Subject: small humanoid robot for display and teaching stands

Hello,

We supply programmable figures to companies that build museum displays and teaching stands. They ask for a small humanoid robot that kneels, and that they can assemble from a kit, program and fit into their own scene. We expect to sell 3,000 a year at a middle price, so cost counts, but a robot that falls over in public costs us more.

From kneeling on its soles and knees, it should stand up, turn at least 10 degrees to each side, bow by 30 degrees and kneel again, all within 12 seconds. Its soles must stay flat and in place. Each hand should carry 50 g at full reach. It needs a face with lit eyes, and must notice a hand 100 to 800 mm in front of its chest.

The display cases allow 430 mm to the top of the head when it stands and 340 mm when it kneels. It may weigh 1.9 kg at most, because staff lift it out with one hand.

It runs indoors, in dry rooms of 10 to 35 C. Our customers already have 12 V, 5 A adapters with a 5.5 by 2.5 mm barrel plug, and it must run from these. Without the adapter it should run for 0.4 hours at a mean draw of 20 W. Visitors will grab its limbs, so a jammed limb must not overheat its wiring. Customers must be able to replace any joint drive with a hand screwdriver.

Our maker is a plastics moulder with a small assembly bench. Its tools can have slides that enter a part from outside, but no moving cores inside it. Assembly is by hand, without special fixtures.

Please send us a design that we can tool up for.

Regards,
Product manager

**Design reasoning**

**1. What the routine asks of the joints**

Turning over fixed soles needs a yaw axis at each hip. Swaying over flat soles needs roll at hip and ankle, and kneeling needs pitch at hip, knee and ankle. That makes six axes a leg. Without yaw the feet would have to step round. Three axes an arm let the hands rise and fold. The total is eighteen; neck, waist and wrists are fixed.

The worst loads are:
- rising from the knees
- standing on one leg, which the routine avoids but a customer's program won't
- a straight arm with 50 g in the hand

**2. One bus servo for every joint**

I use one bought servo throughout: 1.5 N m at stall, 354 deg/s without load, 54.6 g. I rate it at 0.3 N m for lasting load. Eighteen weigh 983 g, which leaves 917 g of the 1.9 kg for all else.

Needs per servo, from estimated link masses:
- **Shoulder pitch:** (50 g x 188 mm + 70 g x 125 mm + 75 g x 45 mm) x 9.81 = 0.21 N m.
- **Shoulder roll:** the same sum from its own axis gives 0.18 N m. The elbow needs 0.08 N m.
- **Hip yaw:** with the torso upright no weight acts about it, only friction and inertia.
- **Hip pitch, in a 35 degree bow:** 0.84 kg x 9.81 x 90 mm x sin 35 / 2 = 0.21 N m.
- **Hip roll, on one leg:** (0.84 kg x 38.7 mm + 0.43 kg x 77.4 mm) x 9.81 = 0.65 N m.
- **Knee, rising:** the knee lies 76 mm ahead of the ankle and the toes 50 mm. The routine keeps the weight between ankle and toes, so its lever is 26 to 76 mm. With 0.6 kg above each knee that is 0.15 to 0.45 N m.
- **Ankle pitch, on both feet:** at most the weight at the toes, 0.8 kg x 9.81 x 50 mm = 0.39 N m.
- **Ankle roll, on one leg:** at most the weight at the sole's edge, 1.6 kg x 9.81 x 30 mm = 0.47 N m.

A lighter servo with 0.6 N m at stall would drop the robot on one leg. In the routine this one exceeds its lasting rating only for short spells. Speed is no problem: the knee opens by 80 degrees in 1.9 s, or 42 deg/s.

**3. Crossing axes keep it under 430 mm**

At hip and ankle the pitch servo stands in front of the roll servo, and their axes cross. Stacking them would part the axes by at least a servo's 32 mm at each place. The robot would then stand 385 + 64 = 449 mm high. Side by side, it stands 385 mm with straight legs.

Two angle plates join each pair. A wide yoke takes the roll horn at the back and a pivot bracket in front.

**4. An offset knee makes room to kneel**

Thigh and shin each measure 75 mm along the leg. At 138 degrees of bend, a knee in line with them would bring hip and ankle axes within 54 mm of each other, and the servo blocks would collide. I set the knee axis 14.5 mm back from the line between hip and ankle, which leaves 81 mm. The blocks all but touch, so their gap must still be worked out with tolerances and play. The robot kneels 305 mm high. It rests on its soles and on the ends of its knee servos.

**5. Moulded forks on one hole pattern**

The servo's horn has four M2 threads on a 16 mm circle. Every fork, and every bracket that ends a link, repeats that pattern in its base, so pieces bolt back to back.

Bent aluminium of 1.5 mm would weigh 4.1 kg/m2, against 3.6 for 3 mm polycarbonate, and the moulder would have to buy it in. So the frames are PC, with walls mostly of 2 to 3 mm.

- **Pivots:** at fourteen joints one fork arm is screwed to the horn. The other turns on an acetal bush in a nylon washer. Shoulder pitch and hip yaw hang on the horn alone.
- **Wide yoke:** the hip's roll torque twists its base, so that is 4.3 mm thick between webs of 3.5 by 6.5 mm.
- **Offset fork:** the servo's torque passes the throat under its hub, which is rounded to 3 mm.
- **Foot:** a ribbed tray, 100 by 60 mm.

**6. Two equal frames make the torso**

The hip yaw servos lie end to end, which sets the hips 77.4 mm apart. One frame lies in front of the four torso servos. The same piece, turned half round, lies behind, so one tool makes both. The servos are the spacers between them.

The chest shell carries an infrared range sensor for 100 to 800 mm. Two ribs of the front frame stand 0.1 mm behind it and take the blow of a fall. A two-axis gyro lies level in the waist.

**7. Power, leads and jams**

Separate leads to eighteen servos would mean 54 wires from the controller. A bus needs one three-wire chain per limb. The leads run outside the links with slack at the joints, and clips hold them on thighs and shins.

The pack holds 11.1 V x 1.0 Ah = 11.1 Wh. At 20 W, 0.4 hours takes 8 Wh, or 72 % of it. With the adapter plugged in, transistors block the pack, so neither source feeds the other.

Each limb has a 2 A fuse. A leg with all six servos at their rating takes 1.8 A. Two stalled servos take 3 A, and the fuse is sure to open from 2.7 A.

**8. Making**

- **Forks, brackets, angle plates, hands, feet, torso frames, battery box and door:** PC, injection moulded. Holes across the pull need outside slides. Where a slide can't reach, as at the torso frame's inner ledge, the holes become slots open in the line of draw.
- **Head, chest, deck, controller case and lid:** ABS, injection moulded; chest and deck are painted silver.
- **Bushes:** acetal. **Washers and clips:** nylon. **Eye lenses:** PC. All are injection moulded.
- **Battery pad:** die-cut foam.
- **Hand straps:** die-cut silicone rubber.
- **Circuit boards:** FR4. Small parts are reflow soldered; through-hole sockets, keys and fuse holders are soldered afterwards.
- **Bought:** servos, pack, sensors, LEDs, connectors, fuses, screws and nuts. The machine screws have a nylon locking patch, because liquid thread lock cracks PC.

At 3,000 a year, I expect the repeated pieces and the short bench time to justify 23 moulds.

**9. Assembly and service**

1. Address and centre the servos; push nuts into their flanges, and plug in their leads before a frame covers the sockets.
2. Screw forks, brackets, hands and feet back to back while a driver still reaches their bases. Press in the washers.
3. Screw the chest to the open front frame. Close both frames round the yaw servos, then add gyro, shoulder servos, deck, controller case and battery box.
4. Fit the hip yokes, then build the legs and hang them on their roll axes.
5. Fit the shoulder forks, pull a strap through each hand and hang the arms in the same way.
6. Fit head, controller board, lid, pack and door.
7. Plug the leads into the controller, try each joint by hand for slack, and store the zero positions.

**10. Check against the brief**

- **Height:** met, 385 mm of 430 standing and 305 mm of 340 kneeling. The routine lifts the hands to about 437 mm, so the buyer must still say how much room the cases have above the head.
- **Mass:** met on estimated masses, 0.84 + 2 x 0.43 = 1.7 kg of 1.9.
- **Routine:** to be tested. The planned moves take 9.7 s, with turns of 15 degrees and a bow of 35; whether the soles slip depends on the customer's floor. If they do, the feet need rubber soles, which the model lacks.
- **50 g per hand:** met by the drives, with 0.21 N m at the worst joint against 0.3. The hands can't grip, so how well an object stays in them is to be tested. Stretched forward they open sideways and would drop a loose one, so a rubber strap runs through the slots in their flanks. Over an object 10 mm thick it stretches by about a third and pulls with an estimated 4 N, against a weight of 0.5 N.
- **Adapter:** to be tested. I estimate 2 A for both legs while rising, of the adapter's 5 A. It can't feed all servos at stall, which would take 27 A.
- **0.4 hours on the pack:** met on the 20 W estimate; to be tested.
- **Lit eyes:** met, with two white LEDs on a small board behind the lenses. Through its resistor each takes (5 - 3) V / 330 ohm = 6 mA. How bright they look in a lit display case is to be tested.
- **Sensing at 100 to 800 mm:** met by the sensor's rating; to be tested in the chest.
- **Jammed limb:** met for the plugs by their ratings; to be tested. The wires' gauge isn't set yet, and must bear 2.7 A for good. A 3 A fuse might hold up to 4.05 A while the 3 A plugs run above their rating. The 2 A fuse is sure to open from 4.05 x 2/3 = 2.7 A. One stalled servo by itself draws 1.5 A, which the plugs bear but which doesn't open the fuse, so the controller must watch for it. The fuse passes a leg's 1.8 A, but a stand on one leg takes about 2.4 A, and if the fuse opens then, the robot falls. How long it bears that is to be tested, and the kit's leaflet must then tell customers to keep such a stand shorter.
- **Drive replacement:** met with a screwdriver, though the hip yaw and shoulder pitch servos mean opening the torso.
- **Room temperature:** the fuses still hold 2.1 A at 50 C; servo heat over a day of shows is to be tested.
- **Cost:** not costed; servos, moulds and bench time must be priced before tooling.
- **Strength:** not shown. The stress in the offset fork's throat and the yoke's base, at stall and under a visitor's grab, must be worked out before moulds are cut.
- **Assembly by hand:** no step is planned with a fixture; a trial build must confirm it.

Weak spots that stay open:
- The servos have no brakes, so the robot sags when the power goes. If the mains fail with the plug in, the pack stays blocked, so the circuit must be changed to sense the adapter's voltage. The power switch is the only stop. As it kneels, drive and weight together press a finger caught 30 mm from a knee's axis with up to (1.5 + 0.45) / 0.03 = 65 N, so the controller must back off any joint that stalls: one that lags its command by 10 degrees for 0.1 s is to be driven back by 10 degrees. A knee caught in the last 10 degrees of its bend never lags so far, so a knee still 5 degrees short 0.1 s after its move should have ended is to be driven back too. Whether the robot then keeps its balance is to be tested. A finger that holds the knee back by less than 5 degrees, or 30 mm x sin 5 = 2.6 mm, stays pressed. The stall program must also cut the drive's torque there. The weight's 0.45 / 0.03 = 15 N remains, and the buyer hasn't yet said if it may.
- Rising takes the knees slightly above their lasting rating; I estimate 0.32 N m. The servos' heat must set the pause between shows.
- On one leg the hip's 0.65 N m bends the yaw servo's own plain bearing, and the yoke twists by an estimated 1.3 degrees. The servo's maker must state what that bearing takes, or the yoke needs a second support.
- The knee servos' ends touch the floor and will scuff. They need pads, which aren't drawn, unless the buyer allows the marks.
- The gyro's hole positions are assumed and must be checked on a sample.

**11. Caught fingers before release**

The stall program has no shape in the model that follows. It must still be written, and tried on a knee with a padded rod in place of a finger, also in the last 10 degrees of the bend. That holds up the release, but changes no mould.

design.py (build123d, millimetres) builds the pieces and their assembly, and ends with product, the parts list, where each made piece names the folder of its shop programs. Its other words: bodies: what moves as one, the first standing still; joins: how the copies of a body hold; joints: a tree, each at 0 in the pose drawn; cables: drawn only; order: each copy with the way it comes from, and how far; show: about six seconds of the product at work; yearly: how many are made in a year; spec: the ratings, loads, sizes and flows of such a product; drives: what moves each axis; tools: tool points with their payload; balances: it walks, flies, swims or balances. Part 1 of 3:

FILE: design.py
"""Kneeling humanoid robot: eighteen bus servos in moulded frames, a chest shell, a head with lit eyes and a backpack controller."""
import functools
import math
from collections import defaultdict

from build123d import *


# ---------------------------------------------------------------- pose, degrees
LEFT, RIGHT = 1, -1
SIDES = {LEFT: "left", RIGHT: "right"}
FACING = 90  # each link is drawn facing -y; the robot faces +x
SHIN_LEAN, KNEE_BEND, HIP_BEND = 96.1, 138, 53  # soles and knee servos both lie on the floor
SHOULDER_SWING, SHOULDER_LIFT, ELBOW_BEND = 28, 18, 55
LIFT_LIMITS, HOME_LIFT = (7, 182), 10  # the hips stand out under the shoulders, so a hanging arm leans outward

# ---------------------------------------------------------------- moulded walls and fasteners
WALL, SHELL, DRAFT = 2.2, 1.8, 0.6
SLOPE = math.tan(math.radians(DRAFT))
GRID = 8  # hole pitch of the kit, and the radius of the horn's threads
M2_HOLE, M2_SEAT, M2_TRAP, M2_NUT_H = 2.3, 4.4, 4.15, 1.6  # for ISO 7045 and ISO 4032 M2
M3_HOLE, M3_TRAP = 3.2, 5.65  # for ISO 7045 and ISO 4032 M3
TRAP_FLOOR = 1.8
TAP_PILOT, TAP_PILOT_PC, TAP_HOLE, TAP_BOSS = 1.8, 1.9, 2.6, 4.8  # for 2.2 tapping screws
DRIVER_HOLE = 5
GATE_PAD = (7, 1.6, 0.3)  # wide, deep, proud: a flat under a shell's rim on which its gate is cut off
CROSS = [(GRID, 0), (0, GRID), (-GRID, 0), (0, -GRID)]

# ---------------------------------------------------------------- servo, Dynamixel AX-12A
SERVO_NEAR, SERVO_FAR, SERVO_HALF = 11.5, 38.5, 16
BODY_HALF, BODY_FAR, FLANGE_T, FLANGE_SKIN, FLANGE_POCKET = 12.3, 35.5, 5, 1.7, 4.1
CROWN_HALF, CROWN_Z, CROWN_FAR, BOSS_Z = 10, 19, 31.5, 19.3
HORN_D, HORN_Z, HORN_T = 22, 20.5, 4.2
ROW_X, ROW_START, END_ROW = 13.5, 6.5, 36
ROW = [ROW_START + k * GRID for k in range(4)]
SOCKET_X, SOCKET_Y, SOCKET_Z = 4.8, 16, 13  # plug tails, sunk in the servo's back
SERVO_EDGE_R, SERVO_LAMP_AT, FLANGE_NOTCH, LUG_GAP = 1.5, (8, -22.5), 1.6, 9
PLUG_W, PLUG_T, PLUG_L = 8.2, 3.4, 8  # Molex 5264, three poles at 2.5 pitch
PLUG_GRIP, WIRE_D, CORD_D = 0.05, 1.3, 2.5

# ---------------------------------------------------------------- forks and brackets
ARM_T, BASE_T, WEB_T, HUB_R = 3, 3, 2, 11
PIVOT_D, PIVOT_BORE, PIVOT_PLAY, BUSH_L, BUSH_FLANGE_D, BUSH_FLANGE_T = 8, 6.5, 0.2, 4.4, 10.5, 1
WASHER_D, WASHER_T, COLLAR_L, COLLAR_GRIP = 14, 1, 2.6, 0.08
NARROW, BROAD, CABLE_WINDOW = 25, 28, 8
OFFSET_FORK_H, OFFSET, ELBOW_FORK_H, LONG_FORK_H = 23, 14.5, 26, 52
FORK_CORNER, FORK_WEB, LONG_FORK_WEB, HAUNCH_R = 5, 4.5, 13, 3
THROAT_Z, THROAT_R, COVE_R = 10, 3, 3.5  # the servo's torque passes the offset fork's throat, so it and the webs' ends are rounded
YOKE_H, YOKE_HALF, YOKE_SHIFT, YOKE_CORNER = 28.5, 37, 16, 10
YOKE_WEB, YOKE_HAUNCH_R = 6.5, 10
YOKE_BASE_T, YOKE_WEB_T = 4.3, 3.5  # the hip's roll torque twists the yoke's base
YOKE_DISH_D, YOKE_DISH_FLOOR = 29.5, 4  # the long fork's hub dips into the yoke at full roll
END_REACH, KNEE_REACH, PIVOT_REACH, PIVOT_FACE = 42, 23, 18.5, 19.8  # servo axis to the brackets' outer faces
PIVOT_NUT_SEAT, PIVOT_TRAP_DEPTH = 15.8, 3  # the servo's wall closes the trap
ROLL_SERVO_Y = YOKE_SHIFT + YOKE_HALF - HORN_Z
PLATE_W = 24
CLIP_Z, CLIP_H, CLIP_W, CLIP_T, CLIP_BARB = 20, 6, 4, 1.2, 0.7
FOOT_L, FOOT_W, FOOT_RIM, FOOT_PAD, FOOT_BEVEL = 100, 60, 9, 4.5, 3
FOOT_PLAN = [(way * x, way * y) for way in (1, -1) for x, y in ((22, -FOOT_L / 2), (FOOT_W / 2, -38), (FOOT_W / 2, 38), (22, FOOT_L / 2))]
SOLE_SCREWS = [(x, y) for x in (-GRID, GRID) for y in (0, 2 * YOKE_SHIFT)]
HAND_PLAN = [(17, -5), (16, 40), (11, 68)]  # half width, along the forearm
HAND_BACK = [(12.5, 0), (15, 32), (12, 47), (2, 63)]  # outward, along the forearm
HAND_EYE_AT, HAND_EYE_L, HAND_EYE_D, HAND_HOLE_AT = (7.5, 41), 6, 3, (-2, 12)
STRAP_W, STRAP_T, STRAP_HEAD, STRAP_END = 5, 1.5, 9, 18.5  # the heads are wider than the slots and lie outside the flanks
HAND_EDGE = [(-1, 63.2), (4, 47), (4, 37), (-2, 29), (-11, 10), (-12.5, 4), (-12.5, 0)]

# ---------------------------------------------------------------- torso; its origin lies between the hip centres
HIP_SPAN, SHOULDER_X, SHOULDER_Z = 77.4, 49.5, 120
YAW_Z, PITCH_X = YOKE_H + HORN_Z, SHOULDER_X - HORN_Z
FRAME_IN, FRAME_OUT = 16.3, 18.5
FRAME_EDGE = [(19.6, 30.7), (19.6, 62), (38, 71), (47.3, 86), (47.3, 118), (45, 122), (45, 138), (41, 142.4), (31.5, 142.4), (19, 139)]
# Each chest screw lies before a driver hole of the back frame, on a line that no lead crosses, and beside the driver's way down to the yaw servos
CHEST_SCREWS = [(3, 90), (-3, 97), (27, 135), (-20.5, 135)]
DECK_Z, DECK_T, DECK_PAD = 141, 2, 1
DECK_HOLES = [(way * 2 * GRID, y) for way in (1, -1) for y in (-GRID, 0, GRID)]
DECK_EDGE = [(18, DECK_Z), (31, 145), (42, 145), (47.5, 139), (47.7, 134)]
NECK_W, NECK_D, HEAD_Z = 22, 18, 147
NECK_WALL, NECK_WINDOW, NECK_WINDOW_Z, NECK_SILL = 2.4, (5.2, 9), 8, 3  # the driver passes over the rear wall's sill
NECK_SLOPE = [(NECK_D / 2, 2), (-4, 20)]  # its side walls are gussets; heights above the head's underside
NECK_SCREWS = [(x, z) for x in (-5.6, 5.6) for z in (6.5, 15.5)]
CHEST_EDGE = [(17, 30), (21, 34), (23.5, 58), (41, 67), (46.5, 88), (48, 124), (48, 143), (45, 146.5), (31, 146.5), (18, 142)]
CHEST_TAPER = 5
BELLY_LAND = 0.9  # the belly's shallow flanks end in a blunt, drafted edge
# height, half width at the rim, half width and depth of the flank's crease, depth of the keel
BREAST_ROWS = [(68, 43, 28, 25, 34.5), (86, 46, 33, 27, 37.5), (102, 47, 36.5, 28, 39), (116, 47.5, 39, 28.5, 38.3), (132, 48, 43, 27.5, 34), (149, 48.5, 45.5, 23.5, 24.5)]
BELLY_ROWS = [(28, 33, 12, 23, 25), (58, 42, 21, 28, 32), (112, 45, 27, 28, 33)]
BREAST_HEM = [(37, -28, 106), (0, -36, 77), (0, -31, 72)]  # three points of the bevel under the breastplate
BELLY_SEAM = [(16, 34), (20, 58), (24, 90)]
PANEL = [(11, 121, 37), (17, 143, 25.5)]  # half width, height, depth
VENT_AT, VENT_L, VENT_W, VENT_TILT = (39, 137), 10, 3.4, 60
SENSOR_Z, SENSOR_SEAT, SENSOR_EARS, SENSOR_HOLE = 115, 27.5, 37, 3.2  # Sharp GP2Y0A21
SENSOR_EAR_T, SENSOR_MOUTH = 1.5, 10
BACKSTOP_X, BACKSTOP_L, BACKSTOP_GAP = 13.5, 9, 0.1  # ribs of the frame behind the sensor's end walls
GYRO_Z, GYRO_W, GYRO_EARS, GYRO_LUG = 70.5, 23, [(0, -GRID), (0, GRID)], 5.2  # level in the waist, on one lug of each frame
GYRO_LUG_W, GYRO_NUT_SEAT = 7.4, GYRO_Z - 2
GYRO_PORTS = {"gyro x": 4.5, "gyro y": -4.5}

# ---------------------------------------------------------------- head; its origin lies on the neck, under the jaw
HEAD_EDGE = [(15, -0.5), (29.5, 13), (31.5, 42), (20, 54.5)]
NAPE_EDGE = [(15, 2.5), (28.9, 13.5), (30.5, 38), (20, 48)]
HEAD_SEAM, HEAD_BACK, HEAD_CORNER, HEAD_TAPER = 12, 32, 7, 1
FACE_ROWS = [(-3, 16.5), (14, 23.7), (42, 25.5), (60, 13)]  # height, depth on the centre line
FACE_BOW, BROW_R, FACE_EDGE_R = 140, 14, 2.5
EYE_X, EYE_Z, EYE_D, EYE_SEAT = 17.5, 32.5, 12, 20.5
EAR_AT, EAR_D, CHEEK_X = (1, 28.5), 7, 32.5
CHEEK_PLATE = [(28, 22.5), (CHEEK_X - 1.2, 22.5), (CHEEK_X + 0.2, 40), (28, 40)]
CHEEK_PLATE_L, EAR_PLATE_L, EAR_PLATE_STEP = 11, 19, 0.6
HEAD_SCREW_AT, HEAD_SCREW_X = (22.5, 19), 27.9
TONGUE_X, TONGUE_T, TONGUE_H, TONGUE_WEB, TONGUE_RAILS = 25.1, 4.2, 6.1, 1.5, 4
EYE_BOARD_Y, EYE_BOARD_W, EYE_BOARD_H = 14, 43, 22
EYE_BOARD_SCREWS = [(-7, 6.5), (7, 6.5)]

# ---------------------------------------------------------------- backpack; x across, y up, z away from the back
PACK_Z, PACK_W, PACK_H, PACK_SPLIT, PACK_DEPTH, PACK_CORNER = 105, 72, 66, 15, 30, 5
PACK_SCREWS = [(x, y) for x in (-20, 20) for y in (-11, 6)]
CASE_SCREWS = [(0, -22), (0, 12)]
CASE_RIM, LID_RIM = PACK_SPLIT - 0.3, PACK_SPLIT + 0.1  # the lid seats on the board alone
BOARD_W, BOARD_H, BOARD_T, BOARD_CORNER = 67, 61, 1.6, 2.5
SOCKET_W, SOCKET_H, SOCKET_L, SOCKET_DEPTH = 9.9, 4.9, 7.9, 5  # Molex 5268, three poles at 2.5 pitch
PH_W, PH_H, PH_L, PH_OVERHANG = 7.9, 4.8, 7.6, 1.5  # JST S3B-PH-K, three poles at 2.0 pitch
PH_NOSE_W, PH_PLUG_L, PH_TAIL = 6.8, 6.85, PH_OVERHANG + 2  # JST PHR-3
LIMB_PORT_X = BOARD_W / 2 + 0.5
# place of each socket on the board's edge, and the way it faces in degrees from +y
PORTS = {"right leg": (LIMB_PORT_X, -25, -90), "right arm": (LIMB_PORT_X, -14, -90), "range": (BOARD_W / 2, -4, -90),
         "left leg": (-LIMB_PORT_X, -25, 90), "left arm": (-LIMB_PORT_X, -14, 90), "gyro x": (-BOARD_W / 2, -4, 90), "gyro y": (-BOARD_W / 2, 5, 90),
         "eyes": (0.5, BOARD_H / 2, 0), "spare bus": (-9.5, BOARD_H / 2, 0)}
SENSOR_PORTS = ("range", "eyes", "gyro x", "gyro y")  # 5 V, on another pitch than the 12 V bus, so that the two don't mate
RADIO_AT = (-20.5, BOARD_H / 2, 0)  # JST S4B-PH-K
USB_AT, USB_W, USB_H, USB_L, USB_OVERHANG = (BOARD_W / 2, 7, -90), 7.7, 4, 9.2, 1.5  # USB Mini-B
JACK_AT, JACK_AXIS = (25, BOARD_H / 2, 0), 6.5  # barrel jack 5.5 x 2.5
PLUG_TURN, CORD_AT = 62, (10.5, 17)
SWITCH_AT = (11, BOARD_H / 2, 0)
INLET_AT = (-BOARD_W / 2, 16.6, 90)
INLET_W, INLET_H, INLET_L, INLET_PINS, INLET_OVERHANG, INLET_DEPTH, INLET_GRIP = 10.2, 5.2, 9, 13.1, 1.5, 5.4, 7  # Amass XT30PW-M and XT30U-F
INLET_KEY = [(-4.2, 0.8), (3, 0.8), (4.2, 2), (4.2, 3.2), (3, 4.4), (-4.2, 4.4)]
SWITCH_TRAVEL, BUTTON_TRAVEL = 2, 0.25
BUTTONS = [(x, y) for y in (-18.5, -26) for x in (-4.5, 4.5)]
LAMPS = [(x, -9.2) for x in (-15.7, -13.2, -10.7)]
BUZZER_AT, MICROPHONE_AT = (11, 17), (12, 6)  # the buzzer sounds through the vents
FUSE_X, FUSE_ROWS = 17.2, {"leg": -26.1, "arm": -18.7}
FUSES = {f"{side} {limb}": (-s * FUSE_X, y) for s, side in SIDES.items() for limb, y in FUSE_ROWS.items()}
FUSE_HOLDER_L, FUSE_HOLDER_W, FUSE_HOLDER_H, FUSE_PINS = 16, 6.7, 7.5, (4.96, 1.7)  # Keystone 3568
FUSE_L, FUSE_W, FUSE_H, BLADE_W, BLADE_T, BLADE_L = 10.9, 3.8, 8.8, 2.8, 0.8, 7.4  # MINI blade fuse, ISO 8820-3 type F
HOOD_W, HOOD_TOP = 16, 33.8  # two hoods of the lid cover the fuses and stand proud of the keys between them
PACK_WIRE_D, PACK_WIRE_BEND, PACK_WIRE_AT = 1.8, 5.5, (10, 21)
TROUGH_YS, TROUGH_Z, TROUGH_H, TROUGH_WALL, TROUGH_W = (-24, -7), PACK_SPLIT + INLET_H + 0.4, 7, 1.5, 2  # holds the pack's lead on the lid's side
BATTERY_Z, BATTERY_L, BATTERY_W, BATTERY_T, BATTERY_PLAY = 51, 70, 34, 18, 0.7
HOLDER_PAD, HOLDER_SCREWS = 7, [(-12, 0), (12, 0)]
FOAM_L, FOAM_W, FOAM_T, FOAM_CORNER, FOAM_ROOM = 50, 20, 5, 3, 3.5
BAY_L, BAY_W, BAY_CORNER = BATTERY_L + 13, BATTERY_W + 2 * BATTERY_PLAY, 3
BAY_RIM, BAY_ROOF = 19, HOLDER_PAD + BATTERY_T + FOAM_ROOM
BAY_END, BAY_SIDE = BAY_L / 2 + BAY_RIM * SLOPE, BAY_W / 2 + BAY_RIM * SLOPE  # half the opening at the rim
DOOR_T, DOOR_PLAY, CATCH_W, CATCH_L, CATCH_Z = 2, 0.2, 11.5, 1.2, 10.5
LATCH_W, LATCH_T, LATCH_TIP, LATCH_RAMP, LATCH_GUARD = 14, 1.6, 3.5, 3, 13
# places and lengths of a torso frame's bosses for controller and battery holder
FRAME_BOSSES = [([(x, PACK_Z + y) for x, y in CASE_SCREWS], 6), ([(x, BATTERY_Z + y) for x, y in HOLDER_SCREWS], 3.6)]

CUT, KEEP = Mode.SUBTRACT, Mode.INTERSECT
UP, DOWN, FRONT, REAR, ACROSS = (0, 0, 1), (0, 0, -1), (0, -1, 0), (0, 1, 0), (1, 0, 0)


# ================================================================ sketches and features
def outline(points, plane=Plane.XY, radius=0, inset=0):
    with BuildSketch(plane) as sketch:
        area = sum(a[0] * b[1] - a[1] * b[0] for a, b in zip(points, [*points[1:], points[0]]))
        Polygon(*(points if area > 0 else points[::-1]), align=None)
        if inset:
            offset(amount=-inset, kind=Kind.INTERSECTION)
        if radius:
            fillet(sketch.vertices(), radius)
    return sketch.sketch


def both_halves(half):
    return [*half, *[(-u, v) for u, v in reversed(half)]]


def corners(width, height, centre=(0, 0)):
    return [(centre[0] + u * width / 2, centre[1] + v * height / 2) for u, v in ((-1, -1), (1, -1), (1, 1), (-1, 1))]


def prism(points, plane, start, end, mode=Mode.ADD, radius=0):
    extrude(outline(points, plane.offset(start), radius), amount=end - start, dir=plane.z_dir, mode=mode)


def block(xs, ys, zs, mode=Mode.ADD, radius=0):
    prism([(xs[0], ys[0]), (xs[1], ys[0]), (xs[1], ys[1]), (xs[0], ys[1])], Plane.XY, *zs, mode, radius)


def drafted(points, plane, start, end, mode=Mode.ADD, radius=0, angle=DRAFT, inset=0):
    """An outline that narrows by the draft angle from start to end."""
    lean = abs(end - start) * math.tan(math.radians(angle))
    loft([outline(points, plane.offset(start), radius, inset), outline(points, plane.offset(end), radius and max(radius - lean, 0.3), inset + lean)], ruled=True, mode=mode)


def rounds(spots, diameter, plane, start, end, mode=Mode.ADD, angle=0):
    """Bosses or holes from start to end, narrowing by the draft angle."""
    way, length = plane.z_dir * math.copysign(1, end - start), abs(end - start)
    with Locations(*[Plane(plane.from_local_coords((*spot, start)), x_dir=plane.x_dir, z_dir=way) for spot in spots]):
        stand = (Align.CENTER, Align.CENTER, Align.MIN)
        if angle:
            Cone(diameter / 2, diameter / 2 - length * math.tan(math.radians(angle)), length, align=stand, mode=mode)
        else:
            Cylinder(diameter / 2, length, align=stand, mode=mode)


def gate_pad(y, z, way):
    """On the lower edge z of a rim that lies at y; the shell reaches that way along y."""
    width, depth, proud = GATE_PAD
    drafted(corners(width, 1, (0, z + 0.5 - proud)), Plane.XZ, -y, -y - way * depth)


def nut_traps(spots, flats, start, end):
    with BuildSketch(Plane.XY.offset(start)) as sketch:
        with Locations(*spots):
            RegularPolygon(flats / 2, 6, major_radius=False)
    extrude(sketch.sketch, amount=end - start, mode=CUT)


def turned(profile, mode=Mode.ADD):
    revolve(outline(profile, Plane.XZ), Axis.Z, mode=mode)


def tangent_point(point, centre, radius, hand):
    du, dv = point[0] - centre[0], point[1] - centre[1]
    angle = math.atan2(dv, du) + hand * math.acos(radius / math.hypot(du, dv))
    return centre[0] + radius * math.cos(angle), centre[1] + radius * math.sin(angle)


def arm_outline(width, hub, knuckles):
    """A fork's arm: drafted up to its two knuckles, then tangent to the hub. Under an offset hub the rear knuckle is a rounded throat."""
    front, rear = [(way * (width / 2 - z * SLOPE), z) for way, z in zip((-1, 1), knuckles)]
    onto, off = tangent_point(rear, hub, HUB_R, 1), tangent_point(front, hub, HUB_R, -1)
    with BuildSketch(Plane.YZ) as sketch:
        with BuildLine():
            Polyline(off, front, (-width / 2, 0), (width / 2, 0), rear, onto)
            ThreePointArc(onto, (hub[0], hub[1] + HUB_R), off)
        make_face()
        if hub[0]:
            fillet(sketch.vertices().sort_by_distance(rear)[0], THROAT_R)
    return sketch.sketch


# ================================================================ forks: z from the base's outer face, x along the joint's axis
def arm_inside(half, height, z):
    return half + (z - height + GRID - 1) * SLOPE


def fork_inside(half, height, corner, base):
    """Half the opening of a fork: gusset, drafted arm, lead-in at the tip."""
    gusset, tip = corner - 1.7, height + HUB_R - 1
    root, mouth = [arm_inside(half, height, z) for z in (base + gusset, tip)]
    return [(root - gusset, base), (root, base + gusset), (mouth, tip), (mouth + 1, tip + 2)]


def web_outline(half, web, haunch, blend):
    """An edge web of a fork, blended into the haunches that rise to its arms."""
    out, kink = half + ARM_T, half - haunch + web
    with BuildSketch(Plane.XZ) as sketch:
        Polygon(*both_halves([(out, 0), (out, haunch + ARM_T), (kink, web)]), align=None)
        fillet(sketch.vertices().group_by(Axis.Y)[1], blend)
    return sketch.sketch


def coved_web_outline(half, height, web):
    """An edge web of an offset fork: it runs into the arms without a corner, and ends below their throats."""
    with BuildSketch(Plane.XZ) as sketch:
        Polygon(*both_halves([(half + ARM_T, 0), (half + ARM_T, height), *[(arm_inside(half, height, z), z) for z in (height, web)]]), align=None)
        fillet(sketch.vertices().group_by(Axis.Y)[1], COVE_R)
    return sketch.sketch


def fork_blank(half, height, width, knuckles, shift=0, corner=FORK_CORNER, webs=(FORK_WEB, FORK_WEB), base=BASE_T, web_t=WEB_T, blend=HAUNCH_R):
    out, top, hub = half + ARM_T, height + HUB_R, (shift, height)
    inside = fork_inside(half, height, corner, base)
    with BuildPart() as fork:
        prism(both_halves([(out - corner, 0), (out, corner), (out, top + 1)]), Plane.XZ, -30, 30)
        with BuildPart(mode=CUT):
            prism(both_halves(inside), Plane.XZ, -30, 30)
            for way, web in zip((1, -1), webs):
                with BuildPart(mode=CUT):
                    haunch = max(web + 3, corner + base + web_t - 0.5)
                    extrude(coved_web_outline(half, height, web) if shift else web_outline(half, web, haunch, blend), amount=way * 30, dir=FRONT)
                    edge = width / 2 - web_t
                    prism([(-way * edge, 0), (-way * 30, 0), (-way * 30, 30), (-way * (edge + 30 * SLOPE), 30)], Plane.YZ, -out, out, KEEP)
        extrude(arm_outline(width, hub, knuckles), amount=out + 1, both=True, mode=KEEP)
        screws = [(shift + u, height + v) for u, v in CROSS]
        rounds([hub], PIVOT_D, Plane.YZ, -out, out, CUT)
        rounds(screws, M2_HOLE, Plane.YZ, -out, out, CUT)
        for way in (1, -1):
            rounds(screws, M2_SEAT, Plane.YZ, way * out, way * (half + WALL), CUT)
            rounds([hub], PIVOT_D + 0.6, Plane.YZ, way * out, way * (out - 0.4), CUT, 45)
            drafted(corners(CABLE_WINDOW, CABLE_WINDOW, (way * half, 0)), Plane.XY, -1, corner + base - 0.5, CUT, angle=-1)
    return fork.part


def base_holes(centres, seat, base=BASE_T):
    """The horn's pattern in a base, with seats for screw "heads" or traps for "nuts"."""
    spots = sorted({(x + u, v) for x in centres for u, v in CROSS})
    draft = -DRAFT if base > BASE_T else 0
    rounds([(x, 0) for x in centres], PIVOT_D, Plane.XY, 0, base, CUT, draft)
    rounds(spots, M2_HOLE, Plane.XY, 0, base, CUT)
    if seat == "heads":
        rounds(spots, M2_SEAT, Plane.XY, WALL, base, CUT, draft)
    if seat == "nuts":
        nut_traps(spots, M2_TRAP, TRAP_FLOOR, base)


def make_offset_fork():
    with BuildPart() as fork:
        add(fork_blank(HORN_Z, OFFSET_FORK_H, NARROW, (15, THROAT_Z), shift=OFFSET))
        base_holes([0], "heads")
        rounds([(-1, 14.5)], M2_HOLE, Plane.YZ, -30, 30, CUT)
    return fork.part


def make_elbow_fork():
    with BuildPart() as fork:
        add(fork_blank(HORN_Z, ELBOW_FORK_H, NARROW, (15, 15)))
        base_holes([0], "nuts")
        rounds([(-GRID, 12), (GRID, 12)], M2_HOLE, Plane.YZ, -30, 30, CUT)
    return fork.part


def make_long_fork():
    with BuildPart() as fork:
        add(fork_blank(HORN_Z, LONG_FORK_H, BROAD, (34, 34), webs=(LONG_FORK_WEB, FORK_WEB)))
        base_holes([0], "nuts")
        rounds([(y, z) for y in (-GRID, GRID) for z in (CLIP_Z, CLIP_Z + 2 * GRID)], M2_HOLE, Plane.YZ, -30, 30, CUT)
    return fork.part


def make_wide_yoke():
    dishes = [(-YOKE_SHIFT, 0), (YOKE_SHIFT, 0)]
    with BuildPart() as yoke:
        add(fork_blank(YOKE_HALF, YOKE_H, BROAD, (15, 15), corner=YOKE_CORNER, webs=(YOKE_WEB, YOKE_WEB), base=YOKE_BASE_T, web_t=YOKE_WEB_T, blend=YOKE_HAUNCH_R))
        base_holes([-YOKE_SHIFT, 0, YOKE_SHIFT], "heads", YOKE_BASE_T)
        rounds(dishes, YOKE_DISH_D, Plane.XY, YOKE_WEB, YOKE_DISH_FLOOR, CUT, 60)
        rounds(dishes, YOKE_DISH_D, Plane.XY, YOKE_WEB, YOKE_CORNER, CUT, -10)
    return yoke.part


# ================================================================ brackets: a channel whose ears lie on the servo's two flanges
def ear_inside(ear_z, z):
    """Half the channel's width at height z: the drafted ears meet the flanges just under their holes."""
    return SERVO_HALF + (z - ear_z + 2.5) * SLOPE


def bracket_blank(ears, ear_z, ear_r, bevel):
    out, top = SERVO_HALF + WALL, ear_z + ear_r
    with BuildPart() as bracket:
        with BuildSketch(Plane.YZ):
            Polygon(*both_halves([(NARROW / 2, 0), (NARROW / 2 - ear_z * SLOPE, ear_z - 1.5), (GRID + ear_r - 0.5, ear_z + 0.5)]), align=None)
            with Locations(*[(y, ear_z) for y in ears]):
                Circle(ear_r)
        extrude(amount=out, both=True)
        prism(both_halves([(out - bevel, 0), (out, bevel), (out, top)]), Plane.XZ, -NARROW, NARROW, KEEP)
        gusset = max(bevel - 1.5, 0.2)
        root = ear_inside(ear_z, WALL + gusset)
        prism(both_halves([(root - gusset, WALL), (root, WALL + gusset), (ear_inside(ear_z, top + 1), top + 1)]), Plane.XZ, -NARROW, NARROW, CUT)
        rounds([(y, ear_z) for y in ears], M2_HOLE, Plane.YZ, -out, out, CUT)
    return bracket.part


def make_end_bracket():
    with BuildPart() as bracket:
        add(bracket_blank((-GRID, GRID), END_REACH - END_ROW, 4, 2))
        base_holes([0], None)
    return bracket.part


def make_knee_bracket():
    with BuildPart() as bracket:
        add(bracket_blank((-GRID, 0, GRID), KNEE_REACH - ROW_X, 3, WALL))
        base_holes([0], None)
    return bracket.part


def make_pivot_bracket():
    """Lies on the front of a pitch servo and carries the pivot of the roll axis."""
    pivot, seat = [(0, ROW[1])], PIVOT_REACH - PIVOT_NUT_SEAT
    with BuildPart() as bracket:
        add(bracket_blank((-GRID, 0, GRID), PIVOT_REACH - ROW_X, 3, 1.5))
        rounds(pivot, 19, Plane.XY, 0, WALL)
        rounds(pivot, 15, Plane.XY, 0, PIVOT_REACH - PIVOT_FACE, angle=10)
        rounds(pivot, 10, Plane.XY, WALL, seat + PIVOT_TRAP_DEPTH, angle=2)
        rounds(pivot, M3_HOLE, Plane.XY, -2, seat, CUT)
        nut_traps(pivot, M3_TRAP, seat, seat + PIVOT_TRAP_DEPTH)
        block((-5, 5), (-3, 3), (0, WALL), CUT, 0.8)
        rounds([(-GRID, 0), (GRID, 0), (-GRID, -GRID), (0, -GRID), (GRID, -GRID)], M2_HOLE, Plane.XY, 0, WALL, CUT)
    return bracket.part


def make_pairing_plate():
    """Joins a pitch servo to the roll servo behind it: x back from the pitch axis, z inward from the outer face."""
    nose, seat, lip = ROW_X - 3, ROLL_SERVO_Y + SERVO_HALF, WALL + 5.5
    row = (-GRID, 0, GRID)
    with BuildPart() as plate:
        prism([(nose, 0), (seat + 0.5, 0), (seat + WALL, 1.7), (seat + WALL, lip), (seat + 5.5 * SLOPE, lip), (seat, WALL), (nose, WALL)], Plane.XZ, -PLATE_W / 2, PLATE_W / 2)
        prism(both_halves([(PLATE_W / 2, 0), (PLATE_W / 2, WALL), (PLATE_W / 2 - 0.3, lip - 1.5), (PLATE_W / 2 - 2, lip)]), Plane.YZ, 0, 60, KEEP)
        for way in (1, -1):
            prism([(nose, way * (PLATE_W / 2 - 2)), (nose + 2, way * PLATE_W / 2), (nose, way * PLATE_W / 2)], Plane.XY, 0, WALL, CUT)
        block((ROLL_SERVO_Y - 5, ROLL_SERVO_Y + 5), (-3, 3), (0, WALL), CUT, 0.5)
        rounds([(ROLL_SERVO_Y, 0)], PIVOT_D, Plane.XY, 0, WALL, CUT)
        rounds([(ROW_X, y) for y in row] + [(ROLL_SERVO_Y + x, y) for x in row for y in row if x or y], M2_HOLE, Plane.XY, 0, WALL, CUT)
        rounds([(y, SERVO_HALF + WALL - ROW_X) for y in row], M2_HOLE, Plane.YZ, seat - 1, seat + WALL, CUT)
    return plate.part


def make_pivot_bush():
    barrel, bore = (PIVOT_BORE - PIVOT_PLAY) / 2, M3_HOLE / 2
    with BuildPart() as bush:
        turned([(bore, 0), (barrel - 0.35, 0), (barrel - 0.05, 0.3), (barrel, BUSH_L), (BUSH_FLANGE_D / 2, BUSH_L),
                (BUSH_FLANGE_D / 2, BUSH_L + BUSH_FLANGE_T), (bore + 0.06, BUSH_L + BUSH_FLANGE_T)])
    return bush.part


def make_thrust_washer():
    """Its collar is pressed into the fork's eye from inside, and runs on the bush."""
    bore, collar, rim = PIVOT_BORE / 2, (PIVOT_D + COLLAR_GRIP) / 2, WASHER_D / 2
    with BuildPart() as washer:
        turned([(bore, -WASHER_T), (rim - 0.5, -WASHER_T), (rim, 0.3 - WASHER_T), (rim, 0), (collar, 0), (collar, COLLAR_L - 0.4), (collar - 0.2, COLLAR_L), (bore + 0.04, COLLAR_L)])
    return washer.part


def make_cable_clip():
    """A springy saddle whose two barbed legs snap through a long fork's arm."""
    heel, catch = GRID + 0.85, -ARM_T - 0.35
    with BuildPart() as clip:
        prism(both_halves([(GRID + 2, 0), (GRID + 2, 1.4), (GRID - 0.8, 1.4), (GRID - 2.7, CLIP_H)]), Plane.XZ, -CLIP_W / 2, CLIP_W / 2)
        prism(both_halves([(GRID - 1.6, 0), (GRID - 3.5, CLIP_H - CLIP_T)]), Plane.XZ, -CLIP_W, CLIP_W, CUT)
        for way in (1, -1):
            leg = [(heel - CLIP_T, 0), (heel, 0), (heel, catch), (heel + CLIP_BARB, catch), (heel + CLIP_BARB, catch - 0.2), (heel - 0.1, catch - 1), (heel - CLIP_T, catch - 1)]
            prism([(way * x, z) for x, z in leg], Plane.XZ, -CLIP_T / 2, CLIP_T / 2)
    return clip.part


# ================================================================ hand and foot
def hand_side(inset=0):
    wrist, knuckle, finger, tip = [(y - inset * k, z) for (y, z), k in zip(HAND_BACK, (1, 1, 1.1, 1.4))]
    with BuildSketch(Plane.YZ) as sketch:
        with BuildLine():
            Polyline(tip, (-20, tip[1] + 1), (-20, 0), wrist, knuckle)
            ThreePointArc(knuckle, finger, tip)
        make_face()
    return sketch.sketch


@functools.cache
def hand_body(inset=0):
    plan = both_halves(HAND_PLAN)
    with BuildPart() as body:
        drafted(plan, Plane.XZ, 13, -16, angle=1, inset=inset)
        extrude(hand_side(inset), amount=25, both=True, mode=KEEP)
    return body.part


def hand_eyes():
    """The slot near the fingers and the hole near the wrist, in both flanks."""
    with BuildSketch(Plane.YZ) as sketch:
        with Locations(HAND_EYE_AT):
            SlotOverall(HAND_EYE_L, HAND_EYE_D, rotation=90)
        with Locations(HAND_HOLE_AT):
            Circle(M2_HOLE / 2)
    return sketch.sketch


def make_hand():
    """A scoop that opens toward the body: z from the wrist, y outward."""
    with BuildPart() as hand:
        add(hand_body())
        with BuildPart(mode=CUT):
            add(hand_body(WALL))
            prism([(-14, -1), (16, -1), (16, BASE_T + 0.5), (-14, BASE_T)], Plane.YZ, -25, 25, CUT)
            for y, z in ((10, 20), (10.8, 33), (7.5, 47)):  # grip ribs
                prism([(y, z - 0.6), (y, z + 0.6), (16, z + 0.8), (16, z - 0.8)], Plane.YZ, -25, 25, CUT)
        prism([*HAND_EDGE, (-12.5, -1), (-21, -1), (-21, 66), (-1, 66)], Plane.YZ, -25, 25, CUT)
        with BuildPart(mode=CUT):  # grooves between the fingers
            for x in (-GRID, 0, GRID):
                block((x - 0.7, x + 0.7), (0, 20), (22, 56))
            extrude(hand_side(0.6), amount=25, both=True, mode=CUT)
        for x, y in ((-GRID, 0), (0, GRID), (GRID, 0)):  # channels that hold the nuts
            drafted(corners(M2_TRAP, 3, (x, TRAP_FLOOR + (y + 2.4) * SLOPE + 1.5)), Plane.XZ, -y - 2.4, 14, CUT, angle=-DRAFT)
        rounds(CROSS, M2_HOLE, Plane.XY, 0, BASE_T, CUT)
        extrude(hand_eyes(), amount=25, both=True, mode=CUT)
    return hand.part


def make_hand_strap():
    """A flat rubber strip across the scoop, drawn in the hand's place. Its heads are folded to pass the slots, and it stretches over what the hand carries."""
    y, z = HAND_EYE_AT
    with BuildPart() as strap:
        prism(corners(2 * STRAP_END, STRAP_HEAD, (0, z)), Plane.XZ, -y - STRAP_T / 2, STRAP_T / 2 - y, radius=1)
        add(hand_body(), mode=CUT)
        prism(corners(2 * STRAP_END - 2, STRAP_W, (0, z)), Plane.XZ, -y - STRAP_T / 2, STRAP_T / 2 - y)
    return strap.part


def make_foot():
    """A ribbed tray: z up from the sole, the ankle over the origin."""
    x, y = FOOT_W / 2, FOOT_L / 2
    with BuildPart() as foot:
        loft([outline(FOOT_PLAN, Plane.XY.offset(z), 8 - inset, inset) for z, inset in ((0, 2), (FOOT_BEVEL, 0), (FOOT_RIM, 0.15))], ruled=True)
        with BuildPart(mode=CUT):
            loft([outline(FOOT_PLAN, Plane.XY.offset(z), 8 - inset, inset) for z, inset in ((WALL, 3.2), (FOOT_PAD, WALL), (FOOT_RIM, 2))], ruled=True)
            for u in (-12.5, 12.5):
                block((u - 0.75, u + 0.75), (-y, y), (0, FOOT_PAD), CUT)
            for v in (-32, -12, 16, 42):
                block((-x, x), (v - 0.75, v + 0.75), (0, FOOT_PAD), CUT)
            rounds(SOLE_SCREWS, 8.6, Plane.XY, 0, FOOT_PAD, CUT)
        prism(both_halves([(BROAD / 2 + 0.4, FOOT_PAD), (BROAD / 2 + 1, FOOT_RIM)]), Plane.XZ, -y - 1, 5 - y, CUT)  # the yoke passes the heel
        rounds(SOLE_SCREWS, M2_HOLE, Plane.XY, 0, FOOT_PAD, CUT)
        nut_traps(SOLE_SCREWS, M2_TRAP, 0, FOOT_PAD - TRAP_FLOOR)
    return foot.part


# ================================================================ torso
def frame_lug(centre, length, upright):
    """A drafted ledge on a torso frame that lies on a servo's flange."""
    sizes = [(length, WALL + 0.06), (length - 3, WALL - 0.06)]
    loft([outline(corners(*(size[::-1] if upright else size), centre), Plane.XZ.offset(depth)) for size, depth in zip(sizes, (FRAME_IN, ROW_X - 2.8))])


def gyro_lug_core():
    """The pocket that hollows the gyro's lug from the frame's outer face."""
    with BuildPart() as core:
        drafted(corners(4, 2.2, (0, GYRO_Z - GYRO_LUG / 2)), Plane.XZ, FRAME_OUT, GRID + 4, radius=0.8, angle=1)
    return core.part


def open_slots(spots, start, end):
    """Upright slots for M2 screws, open toward the torso's middle, the way that the mould's core leaves."""
    rounds(spots, M2_HOLE, Plane.XY, start, end, CUT)
    for x, y in spots:
        prism([(x + u, y + v) for u, v in both_halves([(M2_HOLE / 2, 0), (M2_HOLE / 2 + 3 * SLOPE, 3)])], Plane.XY, start, end, CUT)


def make_torso_frame():
    """The front frame; turned half round it is the back frame."""
    ledge = SERVO_HALF + WALL / 2
    yaw_screws = [(way * (HIP_SPAN / 2 - d), -ROW_X) for way in (1, -1) for d in ROW[2:]]
    with BuildPart() as frame:
        prism(both_halves(FRAME_EDGE), Plane.XZ, FRAME_IN, FRAME_OUT)
        for way, length in ((1, 43), (-1, 39)):
            frame_lug((way * (PITCH_X + ledge), SHOULDER_Z - (ROW[0] + ROW[3]) / 2), 31, True)
            frame_lug((0, YAW_Z + way * ledge), length, False)
        drafted(corners(5.4, 7, (0, DECK_Z - DECK_T - 3.5)), Plane.XZ, FRAME_IN, ROW_X - 2.7)  # boss for the deck
        rounds([(0, -ROW_X)], TAP_PILOT_PC, Plane.XY, DECK_Z, DECK_Z - 10, CUT)
        rounds([(-ROW_X, SHOULDER_Z - d) for d in ROW], M2_HOLE, Plane.YZ, -50, 50, CUT)
        rounds(yaw_screws, M2_HOLE, Plane.XY, YAW_Z - 20, YAW_Z, CUT)
        open_slots(yaw_screws, YAW_Z, YAW_Z + 20)
        drafted(corners(GYRO_LUG_W, GYRO_LUG, (0, GYRO_Z - GYRO_LUG / 2 - 2.7 * SLOPE)), Plane.XZ, GRID - 2.7, FRAME_IN, angle=-DRAFT)
        add(gyro_lug_core(), mode=CUT)
        drafted(corners(M2_TRAP, M2_NUT_H + 0.2, (0, GYRO_NUT_SEAT - M2_NUT_H / 2 - 0.1)), Plane.XZ, GRID + 2.4, GRID - 3, CUT, angle=-DRAFT)  # a nut slides into the lug
        open_slots(GYRO_EARS[:1], GYRO_Z - GYRO_LUG - 1, GYRO_Z + 1)
        for way in (1, -1):  # in front these take a blow on the range sensor; behind they locate the controller case
            drafted(corners(WALL, BACKSTOP_L, (way * BACKSTOP_X, SENSOR_Z)), Plane.XZ, FRAME_OUT, SENSOR_SEAT - SENSOR_EAR_T - BACKSTOP_GAP, angle=1)
        prism(corners(14, 8, (0, 126)), Plane.XZ, FRAME_IN, FRAME_OUT, CUT, 3)  # the range sensor's lead
        rounds(CHEST_SCREWS, TAP_HOLE, Plane.XZ, FRAME_IN, FRAME_OUT, CUT)
        rounds([(-x, z) for x, z in CHEST_SCREWS], DRIVER_HOLE, Plane.XZ, FRAME_IN, FRAME_OUT, CUT)
        for spots, length in FRAME_BOSSES:
            rounds(spots, TAP_BOSS, Plane.XZ, FRAME_IN - length, FRAME_IN, angle=-DRAFT)
            rounds(spots, TAP_PILOT_PC, Plane.XZ, FRAME_OUT, FRAME_IN - length, CUT, DRAFT)
    return frame.part


def neck_front(z):
    """How far the neck's drafted front lies before its centre, z above the head's underside."""
    return NECK_D / 2 - (HEAD_Z + z - DECK_Z + DECK_T) * SLOPE


def neck_notch():
    with BuildPart() as notch:
        drafted(corners(NECK_W - 5.5, 6, (0, NECK_D / 2 - 1)), Plane.XY, HEAD_Z + NECK_SILL, HEAD_Z + NECK_SILL + 7, angle=-3)
    return notch.part


def make_shoulder_deck():
    with BuildPart() as deck:
        roof = both_halves([*DECK_EDGE, (DECK_EDGE[-1][0] + 0.4, 124)])
        prism(roof, Plane.XZ, -FRAME_OUT, FRAME_OUT, radius=3)
        extrude(outline(roof, Plane.XZ, 1.5, DECK_T), amount=FRAME_OUT, both=True, mode=CUT)
        drafted(corners(100, 2 * FRAME_OUT - 0.2), Plane.XY, DECK_EDGE[-1][1], HEAD_Z + 2, KEEP)
        drafted(corners(NECK_W + 6, 2 * FRAME_OUT - 1.5), Plane.XY, DECK_Z, DECK_Z + DECK_PAD, radius=3, angle=20)
        low, high = [(y, HEAD_Z + z) for y, z in NECK_SLOPE]
        drafted(corners(NECK_W, NECK_D), Plane.XY, DECK_Z - DECK_T, high[1], radius=2)
        prism([low, high, (low[0], high[1])], Plane.YZ, -NECK_W, NECK_W, CUT)
        drafted(corners(NECK_W - 4, NECK_D - 2 * NECK_WALL), Plane.XY, DECK_Z - DECK_T, high[1], CUT, 1)
        add(neck_notch(), mode=CUT)
        rounds(DECK_HOLES, M2_HOLE, Plane.XY, DECK_Z - DECK_T - 1, DECK_Z + 1, CUT)
        rounds([(x, HEAD_Z + z) for x, z in NECK_SCREWS], TAP_HOLE, Plane.XZ, 0, NECK_D, CUT)
        prism(corners(*NECK_WINDOW, (0, HEAD_Z + NECK_WINDOW_Z)), Plane.XZ, 0, NECK_D, CUT, 1)  # the eyes' lead and its plug pass here
        rounds([(0, -ROW_X), (0, ROW_X)], TAP_HOLE, Plane.XY, DECK_Z - DECK_T, DECK_Z + DECK_PAD, CUT)
    return deck.part


def chest_section(row, inset, bow, land=-0.5):
    """The flanks end "land" before the frame's face."""
    z, rim, crease, depth, keel = row
    rim, crease, depth, keel = rim - 1.5 * inset, crease - 0.4 * inset, depth - 1.05 * inset, keel - 1.1 * inset
    with BuildSketch(Plane.XY.offset(z)) as sketch:
        with BuildLine():
            Polyline((crease, -depth), (rim, -FRAME_OUT - land), (rim + 1, -10), (-rim - 1, -10), (-rim, -FRAME_OUT - land), (-crease, -depth))
            for way in (1, -1):
                ThreePointArc((way * crease, -depth), (way * crease / 2, -(depth + keel) / 2 - bow), (0, -keel))
        make_face()
    return sketch.sketch


@functools.cache
def chest_body(inset=0):
    """Breastplate over belly; with an inset, the room inside."""
    with BuildPart() as body:
        loft([chest_section(row, inset, 1.6) for row in BREAST_ROWS])
        for way in (1, -1):
            a, b, c = [Vector(way * x, y, z) for x, y, z in BREAST_HEM]
            normal = (b - a).cross(c - a).normalized()
            normal *= math.copysign(1, normal.Z)
            split(bisect_by=Plane(a + normal * inset, z_dir=normal), keep=Keep.TOP)
        loft([outline(both_halves([(half + inset, 1.15 * inset - depth), (half + inset + 6, -depth - 8)]), Plane.XY.offset(z)) for half, z, depth in [(9, 112, 41.7), *PANEL, (19, 150, 22)]], ruled=True, mode=CUT)
        loft([chest_section(row, inset, 0.5, BELLY_LAND - 0.55 * inset) for row in BELLY_ROWS], ruled=True)
        drafted(both_halves(CHEST_EDGE), Plane.XZ, FRAME_OUT, 42, KEEP, angle=CHEST_TAPER, inset=inset)
    return body.part


def collar_slot():
    with BuildPart() as slot:
        drafted(corners(25, 6, (0, CHEST_EDGE[-1][1])), Plane.XZ, FRAME_OUT, FRAME_OUT + 4, angle=3)
    return slot.part


def make_chest_shell():
    ears = [(way * SENSOR_EARS / 2, SENSOR_Z) for way in (1, -1)]
    with BuildPart() as chest:
        add(chest_body())
        gate_pad(-FRAME_OUT, CHEST_EDGE[0][1], -1)
        with BuildPart(mode=CUT):
            add(chest_body(SHELL))
            rounds(CHEST_SCREWS, TAP_BOSS, Plane.XZ, FRAME_OUT, 42, CUT, -DRAFT)
            rounds(ears, TAP_BOSS, Plane.XZ, SENSOR_SEAT, 42, CUT, -DRAFT)
        for x, z in CHEST_SCREWS:
            rounds([(x, z)], TAP_PILOT, Plane.XZ, FRAME_OUT, FRAME_OUT + (9.5 if z > SENSOR_Z else 17), CUT, DRAFT)
        rounds(ears, TAP_PILOT, Plane.XZ, SENSOR_SEAT, SENSOR_SEAT + 5.8, CUT, DRAFT)
        prism(both_halves([(15.1, SENSOR_Z - 6), (15.1, SENSOR_Z + 5), (8, SENSOR_Z + 5), (7, SENSOR_Z + 8)]), Plane.XZ, 30, 42, CUT)  # sensor window
        with BuildSketch(Plane.XZ.offset(FRAME_OUT + 2)):
            for way in (1, -1):
                with Locations((way * VENT_AT[0], VENT_AT[1])):
                    RectangleRounded(VENT_L, VENT_W, 0.6, rotation=way * VENT_TILT)
        extrude(amount=20, mode=CUT)
        add(collar_slot(), mode=CUT)
        with BuildPart(mode=CUT):  # seams of the belly plate
            for way in (1, -1):
                prism([(way * (x - side / 2), z) for side in (1, -1) for x, z in BELLY_SEAM[::side]], Plane.XZ, FRAME_OUT + 2, 42)
            add(chest_body().moved(Pos(0, 0.6, 0)), mode=CUT)
    return chest.part


# ================================================================ head
@functools.cache
def face_body(inset=0):
    """Chin, face and forehead are swept about an upright axis far behind the head."""
    with BuildPart() as body:
        with BuildSketch(Plane.YZ) as profile:
            Polygon(*[(1.12 * inset - depth, z) for z, depth in FACE_ROWS], (HEAD_BACK, FACE_ROWS[-1][0]), (HEAD_BACK, FACE_ROWS[0][0]), align=None)
            fillet(profile.vertices().sort_by(Axis.X)[:2], BROW_R - inset)
        revolve(axis=Axis((0, FACE_BOW, 0), UP), revolution_arc=20)
        mirror(about=Plane.YZ)
        drafted(both_halves(HEAD_EDGE), Plane.XZ, -HEAD_SEAM, 28, KEEP, HEAD_CORNER - inset, HEAD_TAPER, inset)
        if not inset:
            front = [face for face in body.faces() if face.bounding_box().max.Y < 0]
            edges = [edge for face in front for edge in face.edges()]
            fillet([edge for edge in edges if edges.count(edge) == 1], FACE_EDGE_R)
    return body.part


def neck_opening():
    with BuildPart() as opening:
        drafted(corners(NECK_W + 3, 8), Plane.XZ, -HEAD_SEAM, NECK_D / 2 + 0.3, angle=3)
    return opening.part


def head_tongues():
    """Two channels that reach from the face into the back of the head; a nut slides into the end of each."""
    y, z = HEAD_SCREW_AT
    seat = TONGUE_X - TONGUE_WEB
    with BuildPart() as tongues:
        drafted(corners(TONGUE_T, TONGUE_H, (TONGUE_X - 0.03 - TONGUE_T / 2, z)), Plane.XZ, -y - 3, 28, radius=0.9, angle=-DRAFT)
        drafted([(seat - depth, z + v) for v, depth in both_halves([(1, 0.1), (2.5, 4)])], Plane.XZ, -y - 3, 28, CUT)
        prism(corners(M2_NUT_H + 0.2, M2_TRAP, (seat - M2_NUT_H / 2 - 0.1, z)), Plane.XZ, -y - 3, 2.4 - y, CUT)
        rounds([HEAD_SCREW_AT], M2_HOLE, Plane.YZ, seat, CHEEK_X, CUT)
        mirror(about=Plane.YZ)
    return tongues.part


def make_head_face():
    eyes = [(way * EYE_X, EYE_Z) for way in (1, -1)]
    posts = [(x, EYE_Z + z) for x, z in EYE_BOARD_SCREWS]
    with BuildPart() as face:
        add(face_body())
        for way in (1, -1):
            drafted([(way * (x - EAR_PLATE_STEP), z) for x, z in CHEEK_PLATE], Plane.XZ, -HEAD_SEAM, EAR_PLATE_L - HEAD_SEAM, angle=HEAD_TAPER)
            rounds([EAR_AT], EAR_D + 1, Plane.YZ, way * 29.5, way * CHEEK_X, angle=15)
        with BuildPart(mode=CUT):
            add(face_body(SHELL))
            rounds(eyes, EYE_D + 3.4, Plane.XZ, EYE_SEAT, 28, CUT, -1)
            rounds(posts, TAP_BOSS, Plane.XZ, EYE_BOARD_Y, 28, CUT, -DRAFT)
            for x, z in NECK_SCREWS:
                rounds([(x, z)], TAP_BOSS, Plane.XZ, neck_front(z), 28, CUT, -DRAFT)
                drafted(corners(9, 0.9, (x + math.copysign(4.5, x), z)), Plane.XZ, NECK_D / 2 + 0.5, 28, CUT, angle=-DRAFT)  # ribs brace the bosses against a knock
            for (x, low), (_, high) in zip(NECK_SCREWS[::2], NECK_SCREWS[1::2]):
                drafted(corners(0.9, high - low, (x, (low + high) / 2)), Plane.XZ, NECK_D / 2 + 0.5, 28, CUT, angle=-DRAFT)
            add(head_tongues(), mode=CUT)
            for way in (1, -1):
                drafted(corners(8, 1.4, (way * (TONGUE_X + 3.5), HEAD_SCREW_AT[1])), Plane.XZ, 0.5 - HEAD_SEAM, 28, CUT, angle=-DRAFT)
        with BuildPart():
            add(head_tongues())
            block((-CHEEK_X, CHEEK_X), (HEAD_SEAM, HEAD_BACK), (0, EYE_Z), KEEP)
        rounds(eyes, EYE_D + 0.2, Plane.XZ, EYE_SEAT, 28, CUT, DRAFT)
        rounds(posts, TAP_PILOT, Plane.XZ, EYE_BOARD_Y, EYE_BOARD_Y + 9, CUT, DRAFT)
        for x, z in NECK_SCREWS:
            rounds([(x, z)], TAP_PILOT, Plane.XZ, neck_front(z), 21 if z > FACE_ROWS[1][0] else 18.2, CUT, DRAFT)
        add(neck_opening(), mode=CUT)
        with BuildPart(mode=CUT):  # mouth line
            block((-27, 27), (-30, -19), (FACE_ROWS[1][0] - 0.5, FACE_ROWS[1][0] + 0.5))
            add(face_body(0.6), mode=CUT)
    return face.part


@functools.cache
def skull_body(inset=0):
    with BuildPart() as body:
        loft([outline(both_halves(edge), Plane.XZ.offset(-y), HEAD_CORNER - inset, inset) for edge, y in ((HEAD_EDGE, HEAD_SEAM), (NAPE_EDGE, HEAD_BACK - inset))], ruled=True)
        fillet(body.edges().group_by(Axis.Y)[-1], HEAD_CORNER - 1 - inset)
    return body.part

def make_head_back():
    with BuildPart() as skull:
        add(skull_body())
        gate_pad(HEAD_SEAM, HEAD_EDGE[0][1], 1)
        for way in (1, -1):  # cheek plates behind the ears
            drafted([(way * x, z) for x, z in CHEEK_PLATE], Plane.XZ, -HEAD_SEAM, -HEAD_SEAM - CHEEK_PLATE_L, angle=5)
        with BuildPart(mode=CUT):
            add(skull_body(SHELL))
            for way in (1, -1):
                seat = corners(3, 6, (way * HEAD_SCREW_X, HEAD_SCREW_AT[1]))
                rails = [corners(2, 1, (way * (TONGUE_X + 1.13), HEAD_SCREW_AT[1] + side * TONGUE_RAILS / 2)) for side in (1, -1)]
                for section in (seat, *rails):  # the screw draws the face's tongue onto the two rails
                    drafted(section, Plane.XZ, -HEAD_SEAM - 1, -HEAD_BACK, CUT, angle=-DRAFT)
        rounds([HEAD_SCREW_AT], TAP_HOLE, Plane.YZ, -CHEEK_X, CHEEK_X, CUT)
        for way in (1, -1):
            rounds([HEAD_SCREW_AT], 5, Plane.YZ, way * HEAD_SCREW_X, way * CHEEK_X, CUT)
    return skull.part


def make_eye_lens():
    r = EYE_D / 2
    with BuildPart() as lens:
        with BuildSketch(Plane.XZ):
            with BuildLine():
                Polyline((0, 5), (0, 3.2), (r - 1.6, 2.6), (r - 1.4, -1), (r + 1.3, -1), (r + 1.3, 0), (r, 0), (r - 0.08, 4))
                TangentArc((0, 5), (r - 0.08, 4), tangent=(1, 0))
            make_face()
        revolve(axis=Axis.Z)
    return lens.part


def make_eye_board():
    with BuildPart() as board:
        prism(corners(EYE_BOARD_W, EYE_BOARD_H), Plane.XY, 0, BOARD_T, radius=BOARD_CORNER)
        rounds(EYE_BOARD_SCREWS, 2.7, Plane.XY, 0, BOARD_T, CUT)
    return board.part


# ================================================================ backpack
def make_controller_case():
    plan = corners(PACK_W, PACK_H)
    with BuildPart() as case:
        drafted(plan, Plane.XY, CASE_RIM, 0, radius=PACK_CORNER, angle=1.5)
        drafted(plan, Plane.XY, CASE_RIM, SHELL, CUT, PACK_CORNER - SHELL, 1.5, SHELL)
        rounds(PACK_SCREWS, TAP_BOSS, Plane.XY, PACK_SPLIT - BOARD_T, SHELL, angle=-1)
        rounds(PACK_SCREWS, TAP_PILOT, Plane.XY, PACK_SPLIT - BOARD_T, SHELL, CUT, DRAFT)
        rounds(CASE_SCREWS, TAP_HOLE, Plane.XY, 0, SHELL, CUT)
        for way in (1, -1):  # slots for the frame's ribs
            prism(corners(WALL + 0.6, BACKSTOP_L + 0.6, (way * BACKSTOP_X, SENSOR_Z - PACK_Z)), Plane.XY, 0, SHELL, CUT)
    return case.part


def lid_notches():
    """The openings in the lid's wall: jack, switch, USB and three rows of sockets."""
    openings = [(JACK_AT, 9.6, 11.3), (SWITCH_AT, 5.5, 4.5), (USB_AT, USB_W + 0.8, USB_H + 0.5)]
    for a, b in ((PORTS["right leg"], PORTS["range"]), (PORTS["left leg"], INLET_AT), (PORTS["eyes"], RADIO_AT)):
        openings.append(([(u + v) / 2 for u, v in zip(a, b)], math.dist(a, b) + INLET_W + 0.4, INLET_H + 0.4))
    with BuildPart() as notches:
        for (x, y, turn), width, height in openings:
            plane = Plane(Pos(x, y, PACK_SPLIT) * Rot(0, 0, turn))
            drafted(corners(width + 0.11 * height, 5.5, (0, 1.5)), plane, 0, height, angle=3)
    return notches.part


def fuse_hoods(inset=0):
    with BuildPart() as hoods:
        for way in (1, -1):
            plan = corners(HOOD_W, HOOD_W, (way * FUSE_X, sum(FUSE_ROWS.values()) / 2))
            drafted(plan, Plane.XY, PACK_DEPTH - 3, HOOD_TOP - inset, radius=3 - inset, angle=1.5, inset=inset)
        fillet(hoods.edges().group_by(Axis.Z)[-1], 2.2 - inset)
    return hoods.part


def trough_plan():
    outside, root = -PACK_W / 2 - TROUGH_W - TROUGH_WALL, 1 - PACK_W / 2
    return [(outside, TROUGH_YS[0]), (root, TROUGH_YS[0]), (root, TROUGH_YS[1]), (outside, TROUGH_YS[1])]


def lead_trough():
    """The pack's two wires are pressed into it, one over the other, and two nibs grip them."""
    wall, floor, top = -PACK_W / 2 - TROUGH_W, TROUGH_Z + TROUGH_WALL, TROUGH_Z + TROUGH_H
    with BuildPart() as trough:
        drafted(trough_plan(), Plane.XY, TROUGH_Z, top, angle=1)
        with BuildPart(mode=CUT):
            prism([(wall, floor), (0, floor), (0, top), (wall - 0.1, top)], Plane.XZ, -PACK_H, PACK_H)
            rounds([(wall - 0.2, TROUGH_YS[0] + 3), (wall - 0.2, TROUGH_YS[1] - 3)], 1.6, Plane.XY, floor, top, CUT, DRAFT)
    return trough.part


def make_controller_lid():
    plan = corners(PACK_W, PACK_H)
    with BuildPart() as lid:
        drafted(plan, Plane.XY, LID_RIM, PACK_DEPTH, radius=PACK_CORNER, angle=1.5)
        fillet(lid.edges().group_by(Axis.Z)[-1], 3.5)
        add([fuse_hoods(), lead_trough()])
        with BuildPart(mode=CUT) as room:
            drafted(plan, Plane.XY, PACK_SPLIT, PACK_DEPTH - SHELL, radius=PACK_CORNER - SHELL, angle=1.5, inset=SHELL)
            fillet(room.edges().group_by(Axis.Z)[-1], 3.5 - SHELL)
            add(fuse_hoods(SHELL - 0.2))
        rounds(PACK_SCREWS, 7.2, Plane.XY, PACK_SPLIT, PACK_DEPTH - 1, angle=-DRAFT)  # screw wells that hold the board down
        rounds(PACK_SCREWS, 4.8, Plane.XY, PACK_SPLIT + SHELL, PACK_DEPTH, CUT, -DRAFT)
        rounds(PACK_SCREWS, TAP_HOLE, Plane.XY, PACK_SPLIT, PACK_DEPTH, CUT)
        rounds(BUTTONS, 4.4, Plane.XY, PACK_DEPTH - SHELL, PACK_DEPTH, CUT)
        rounds([*LAMPS, MICROPHONE_AT], 1.5, Plane.XY, PACK_DEPTH - SHELL, PACK_DEPTH, CUT)
        for k in range(-3, 4):  # vents
            block((4 * k - 0.8, 4 * k + 0.8), (12, 24), (PACK_DEPTH - SHELL, PACK_DEPTH), CUT, 0.7)
        add(lid_notches(), mode=CUT)
    return lid.part


def make_controller_board():
    with BuildPart() as board:
        prism(corners(BOARD_W, BOARD_H), Plane.XY, 0, BOARD_T, radius=BOARD_CORNER)
        rounds(PACK_SCREWS, 2.7, Plane.XY, 0, BOARD_T, CUT)
        rounds([(INLET_AT[0] - INLET_OVERHANG + INLET_PINS, INLET_AT[1] + way * 2.5) for way in (1, -1)], 1.9, Plane.XY, 0, BOARD_T, CUT)
        rounds([(SWITCH_AT[0] + way * 4.1, SWITCH_AT[1] - 2.7) for way in (1, -1)], 1.5, Plane.XY, 0, BOARD_T, CUT)
        rounds([pin for spot in FUSES.values() for pin in corners(2 * FUSE_PINS[0], 2 * FUSE_PINS[1], spot)], 1.8, Plane.XY, 0, BOARD_T, CUT)
        for size, (u, v) in (((3, 1), (0, 13.7)), ((3, 1), (0, 7.7)), ((1, 3), (4.7, 10.7))):  # the jack's tags
            prism(corners(*size, (JACK_AT[0] - u, JACK_AT[1] - v)), Plane.XY, 0, BOARD_T, CUT, 0.45)
    return board.part
